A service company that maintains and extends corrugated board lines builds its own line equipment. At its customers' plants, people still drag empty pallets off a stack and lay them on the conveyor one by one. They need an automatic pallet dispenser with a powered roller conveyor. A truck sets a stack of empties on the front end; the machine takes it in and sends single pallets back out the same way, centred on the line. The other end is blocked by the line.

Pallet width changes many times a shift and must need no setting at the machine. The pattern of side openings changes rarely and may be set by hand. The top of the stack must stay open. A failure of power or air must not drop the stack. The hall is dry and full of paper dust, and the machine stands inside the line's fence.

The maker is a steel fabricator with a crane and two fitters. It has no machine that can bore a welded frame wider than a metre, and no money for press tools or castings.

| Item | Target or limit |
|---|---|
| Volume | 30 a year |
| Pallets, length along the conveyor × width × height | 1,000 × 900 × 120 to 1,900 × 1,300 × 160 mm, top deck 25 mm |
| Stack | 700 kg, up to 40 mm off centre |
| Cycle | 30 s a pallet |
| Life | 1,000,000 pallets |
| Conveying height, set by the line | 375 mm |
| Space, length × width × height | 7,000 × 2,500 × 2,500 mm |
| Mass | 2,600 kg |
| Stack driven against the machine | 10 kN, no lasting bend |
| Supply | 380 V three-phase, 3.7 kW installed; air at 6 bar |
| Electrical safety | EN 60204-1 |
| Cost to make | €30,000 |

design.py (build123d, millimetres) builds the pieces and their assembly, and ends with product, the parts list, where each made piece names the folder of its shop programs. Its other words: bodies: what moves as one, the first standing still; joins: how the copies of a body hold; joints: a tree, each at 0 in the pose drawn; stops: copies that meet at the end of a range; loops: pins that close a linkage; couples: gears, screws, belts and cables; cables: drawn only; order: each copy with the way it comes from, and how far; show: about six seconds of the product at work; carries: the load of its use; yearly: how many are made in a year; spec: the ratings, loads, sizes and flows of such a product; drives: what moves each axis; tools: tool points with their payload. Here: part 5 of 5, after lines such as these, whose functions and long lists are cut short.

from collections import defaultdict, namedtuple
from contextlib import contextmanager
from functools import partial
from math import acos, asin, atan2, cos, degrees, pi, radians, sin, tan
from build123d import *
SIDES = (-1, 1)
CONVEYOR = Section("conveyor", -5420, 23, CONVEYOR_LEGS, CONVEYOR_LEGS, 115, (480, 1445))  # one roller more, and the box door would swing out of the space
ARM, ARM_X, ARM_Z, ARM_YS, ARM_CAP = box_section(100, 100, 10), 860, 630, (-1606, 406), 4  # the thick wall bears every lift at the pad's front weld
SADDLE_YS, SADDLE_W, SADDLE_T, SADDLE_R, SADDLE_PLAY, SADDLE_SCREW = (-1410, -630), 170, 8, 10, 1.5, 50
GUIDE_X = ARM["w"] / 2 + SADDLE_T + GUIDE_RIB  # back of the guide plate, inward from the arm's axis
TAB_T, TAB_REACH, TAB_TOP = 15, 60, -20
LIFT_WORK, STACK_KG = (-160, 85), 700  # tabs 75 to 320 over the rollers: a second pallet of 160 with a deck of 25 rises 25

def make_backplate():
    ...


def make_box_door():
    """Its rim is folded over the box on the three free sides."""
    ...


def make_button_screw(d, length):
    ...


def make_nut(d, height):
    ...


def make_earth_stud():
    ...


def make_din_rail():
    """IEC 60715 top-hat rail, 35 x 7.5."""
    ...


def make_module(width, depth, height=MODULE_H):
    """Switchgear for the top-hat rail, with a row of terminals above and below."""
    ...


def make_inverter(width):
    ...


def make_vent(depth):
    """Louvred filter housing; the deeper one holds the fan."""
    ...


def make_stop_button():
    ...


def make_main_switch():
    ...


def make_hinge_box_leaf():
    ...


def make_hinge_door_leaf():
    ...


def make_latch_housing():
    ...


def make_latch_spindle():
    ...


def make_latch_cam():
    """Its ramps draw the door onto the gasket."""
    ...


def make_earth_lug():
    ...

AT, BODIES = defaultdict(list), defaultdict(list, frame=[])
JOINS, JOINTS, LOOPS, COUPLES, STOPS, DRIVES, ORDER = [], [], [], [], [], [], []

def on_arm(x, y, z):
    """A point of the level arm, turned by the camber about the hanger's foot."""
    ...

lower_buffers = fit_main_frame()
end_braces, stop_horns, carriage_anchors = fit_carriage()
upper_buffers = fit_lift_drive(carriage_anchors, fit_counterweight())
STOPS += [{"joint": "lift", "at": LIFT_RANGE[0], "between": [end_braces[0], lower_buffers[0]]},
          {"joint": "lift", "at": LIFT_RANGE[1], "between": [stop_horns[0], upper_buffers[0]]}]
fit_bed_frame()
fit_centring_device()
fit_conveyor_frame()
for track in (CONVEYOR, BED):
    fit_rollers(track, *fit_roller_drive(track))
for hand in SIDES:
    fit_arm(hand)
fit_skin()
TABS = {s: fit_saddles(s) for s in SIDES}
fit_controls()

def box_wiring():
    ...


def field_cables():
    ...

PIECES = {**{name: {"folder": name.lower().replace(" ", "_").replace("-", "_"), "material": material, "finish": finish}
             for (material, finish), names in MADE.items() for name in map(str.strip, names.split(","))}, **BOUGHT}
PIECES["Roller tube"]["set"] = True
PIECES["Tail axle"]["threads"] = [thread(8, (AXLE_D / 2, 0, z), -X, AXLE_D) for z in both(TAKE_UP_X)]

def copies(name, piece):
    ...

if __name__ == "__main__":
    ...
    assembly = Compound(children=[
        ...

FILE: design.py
        *copies("Backplate", make_backplate()),  # Backplate
        *copies("Earth stud M6x16", make_earth_stud()),  # Earth stud M6x16
        *copies("Earth lug", make_earth_lug()),  # Earth lug
        *copies("Nut M6", make_nut(6, 5.2)),  # Nut M6
        *copies("DIN rail", make_din_rail()),  # DIN rail
        *copies("Circuit breaker", make_module(54, 78)),  # Circuit breaker
        *copies("Contactor", make_module(45, 92)),  # Contactor
        *copies("Safety relay", make_module(22.5, 114)),  # Safety relay
        *copies("Power supply", make_module(55, 115)),  # Power supply
        *copies("PLC", make_module(150, 95)),  # PLC
        *copies("Terminal block", make_module(80, 62)),  # Terminal block
        *copies("Lift inverter", make_inverter(108)),  # Lift inverter
        *copies("Roller inverter", make_inverter(72)),  # Roller inverter
        *copies("Main switch", make_main_switch()),  # Main switch
        *copies("Box door", make_box_door()),  # Box door
        *copies("Filter fan", make_vent(50)),  # Filter fan
        *copies("Outlet filter", make_vent(20)),  # Outlet filter
        *copies("Emergency stop button", make_stop_button()),  # Emergency stop button
        *copies("Latch housing", make_latch_housing()),  # Latch housing
        *copies("Latch spindle", make_latch_spindle()),  # Latch spindle
        *copies("Latch cam", make_latch_cam()),  # Latch cam
        *copies("Button screw M6x12", make_button_screw(6, 12)),  # Button screw M6x12
        *copies("Hinge box leaf", make_hinge_box_leaf()),  # Hinge box leaf
        *copies("Hinge door leaf", make_hinge_door_leaf()),  # Hinge door leaf
    ])

product = {
    "name": "Automatic pallet dispenser with roller conveyor",
    "yearly": 30,
    "pieces": PIECES,
    "bodies": dict(BODIES),
    "joins": JOINS,
    "joints": JOINTS,
    "loops": LOOPS,
    "couples": COUPLES,
    "stops": STOPS,
    "drives": DRIVES,
    "tools": [{"on": tab, "at": on_arm(s * (ARM_X - GUIDE_X - TAB_REACH / 2), y, ARM_Z + TAB_TOP), "payload_kg": STACK_KG / 4}
              for s in SIDES for tab, y in zip(TABS[s], SADDLE_YS[::-1])],
    "carries": [{"on": TABS[-1] + TABS[1], "newtons": STACK_KG * 9.81},
                {"on": [f"Roller tube-{CONVEYOR.rollers + k}" for k in range(6, 18)], "newtons": STACK_KG * 9.81}],
    # Rails:  380 V 3-phase, 16 A: mains gland, main switch, breaker, two safety contactors in series, three inverters.
    #         24 V DC, 5 A: power supply behind the breaker, for PLC, safety relay, contactor coils, filter fan, valves and sensors.
    #         Air, 6 bar: service unit with dump valve; one hose to each valve terminal.
    # Lift motor, 5 A (9 A peak): lift inverter, 4 x 1.5 mm2; its brake: brake contactor, two more cores of that cable.
    #         Lowering a full stack feeds back 800 W for 2 s, which the inverter's chopper passes to the braking resistor.
    # Earth: from the mains cable to the earth terminals; from there to studs in backplate, door and box, and to a bare boss welded
    #         on the cabinet's frame; from two more bosses on that frame to those of the bed and the conveyor.
    # Roller motors, 2 A (3.5 A peak) each: one inverter each, 4 x 1.5 mm2, down the far rear post and along the near side channel.
    # Lift encoder: PLC counter, own cable. Three height switches and two stack sensors: junction box, trunk cable, PLC inputs.
    # Arm and centring valves, the cylinders' position sensors and the five pallet sensors: the two valve terminals, one bus cable each to the PLC.
    # Operator: the touchscreen, reset and a further stop button are on the line's desk, a cabinet of its own outside the line's fence.
    #         Its bus and the circuit of the fence's gate come in at the line socket. Nothing on this machine is worked by hand while it runs.
    # Emergency stop: the door's button, three stations, the lift's final limit and the line's circuit lie in series on the safety relay's
    #         two channels. The relay itself drops both contactors and the dump valve; the brake then closes, and the pilot checks keep the arms shut.
    # Interlocks: the stack rises only if the arms' positions add up to the pallet's width and neither is at its stroke's end; the rollers run
    #         only with the paddles sunk; the stack sinks only once the bed's front sensor has seen the pallet pass, and halts if the motor loses its load.
    "cables": box_wiring() + field_cables(),
    "order": ORDER,
    "show": [
        {"move": {"left arm": 212, "right arm": 212}, "seconds": 1.4},
        {"move": {"lift": LIFT_WORK[1]}, "seconds": 0.9},
        {"move": {"left centring": 197}, "seconds": 1.3},
        {"move": {"left centring": 0}, "seconds": 1.3},
        {"move": {"bed rollers": -540, "conveyor rollers": -540}, "seconds": 1.6, "steady": True},
        {"move": {"lift": -135}, "seconds": 2.2},
        {"move": {"left arm": 0, "right arm": 0}, "seconds": 1.4},
        {"move": {"lift": 0}, "seconds": 1.3},
    ],
    "spec": {
        "grams": 2020000,
        "volts": 380,
        "watts": 3700,
    },
}
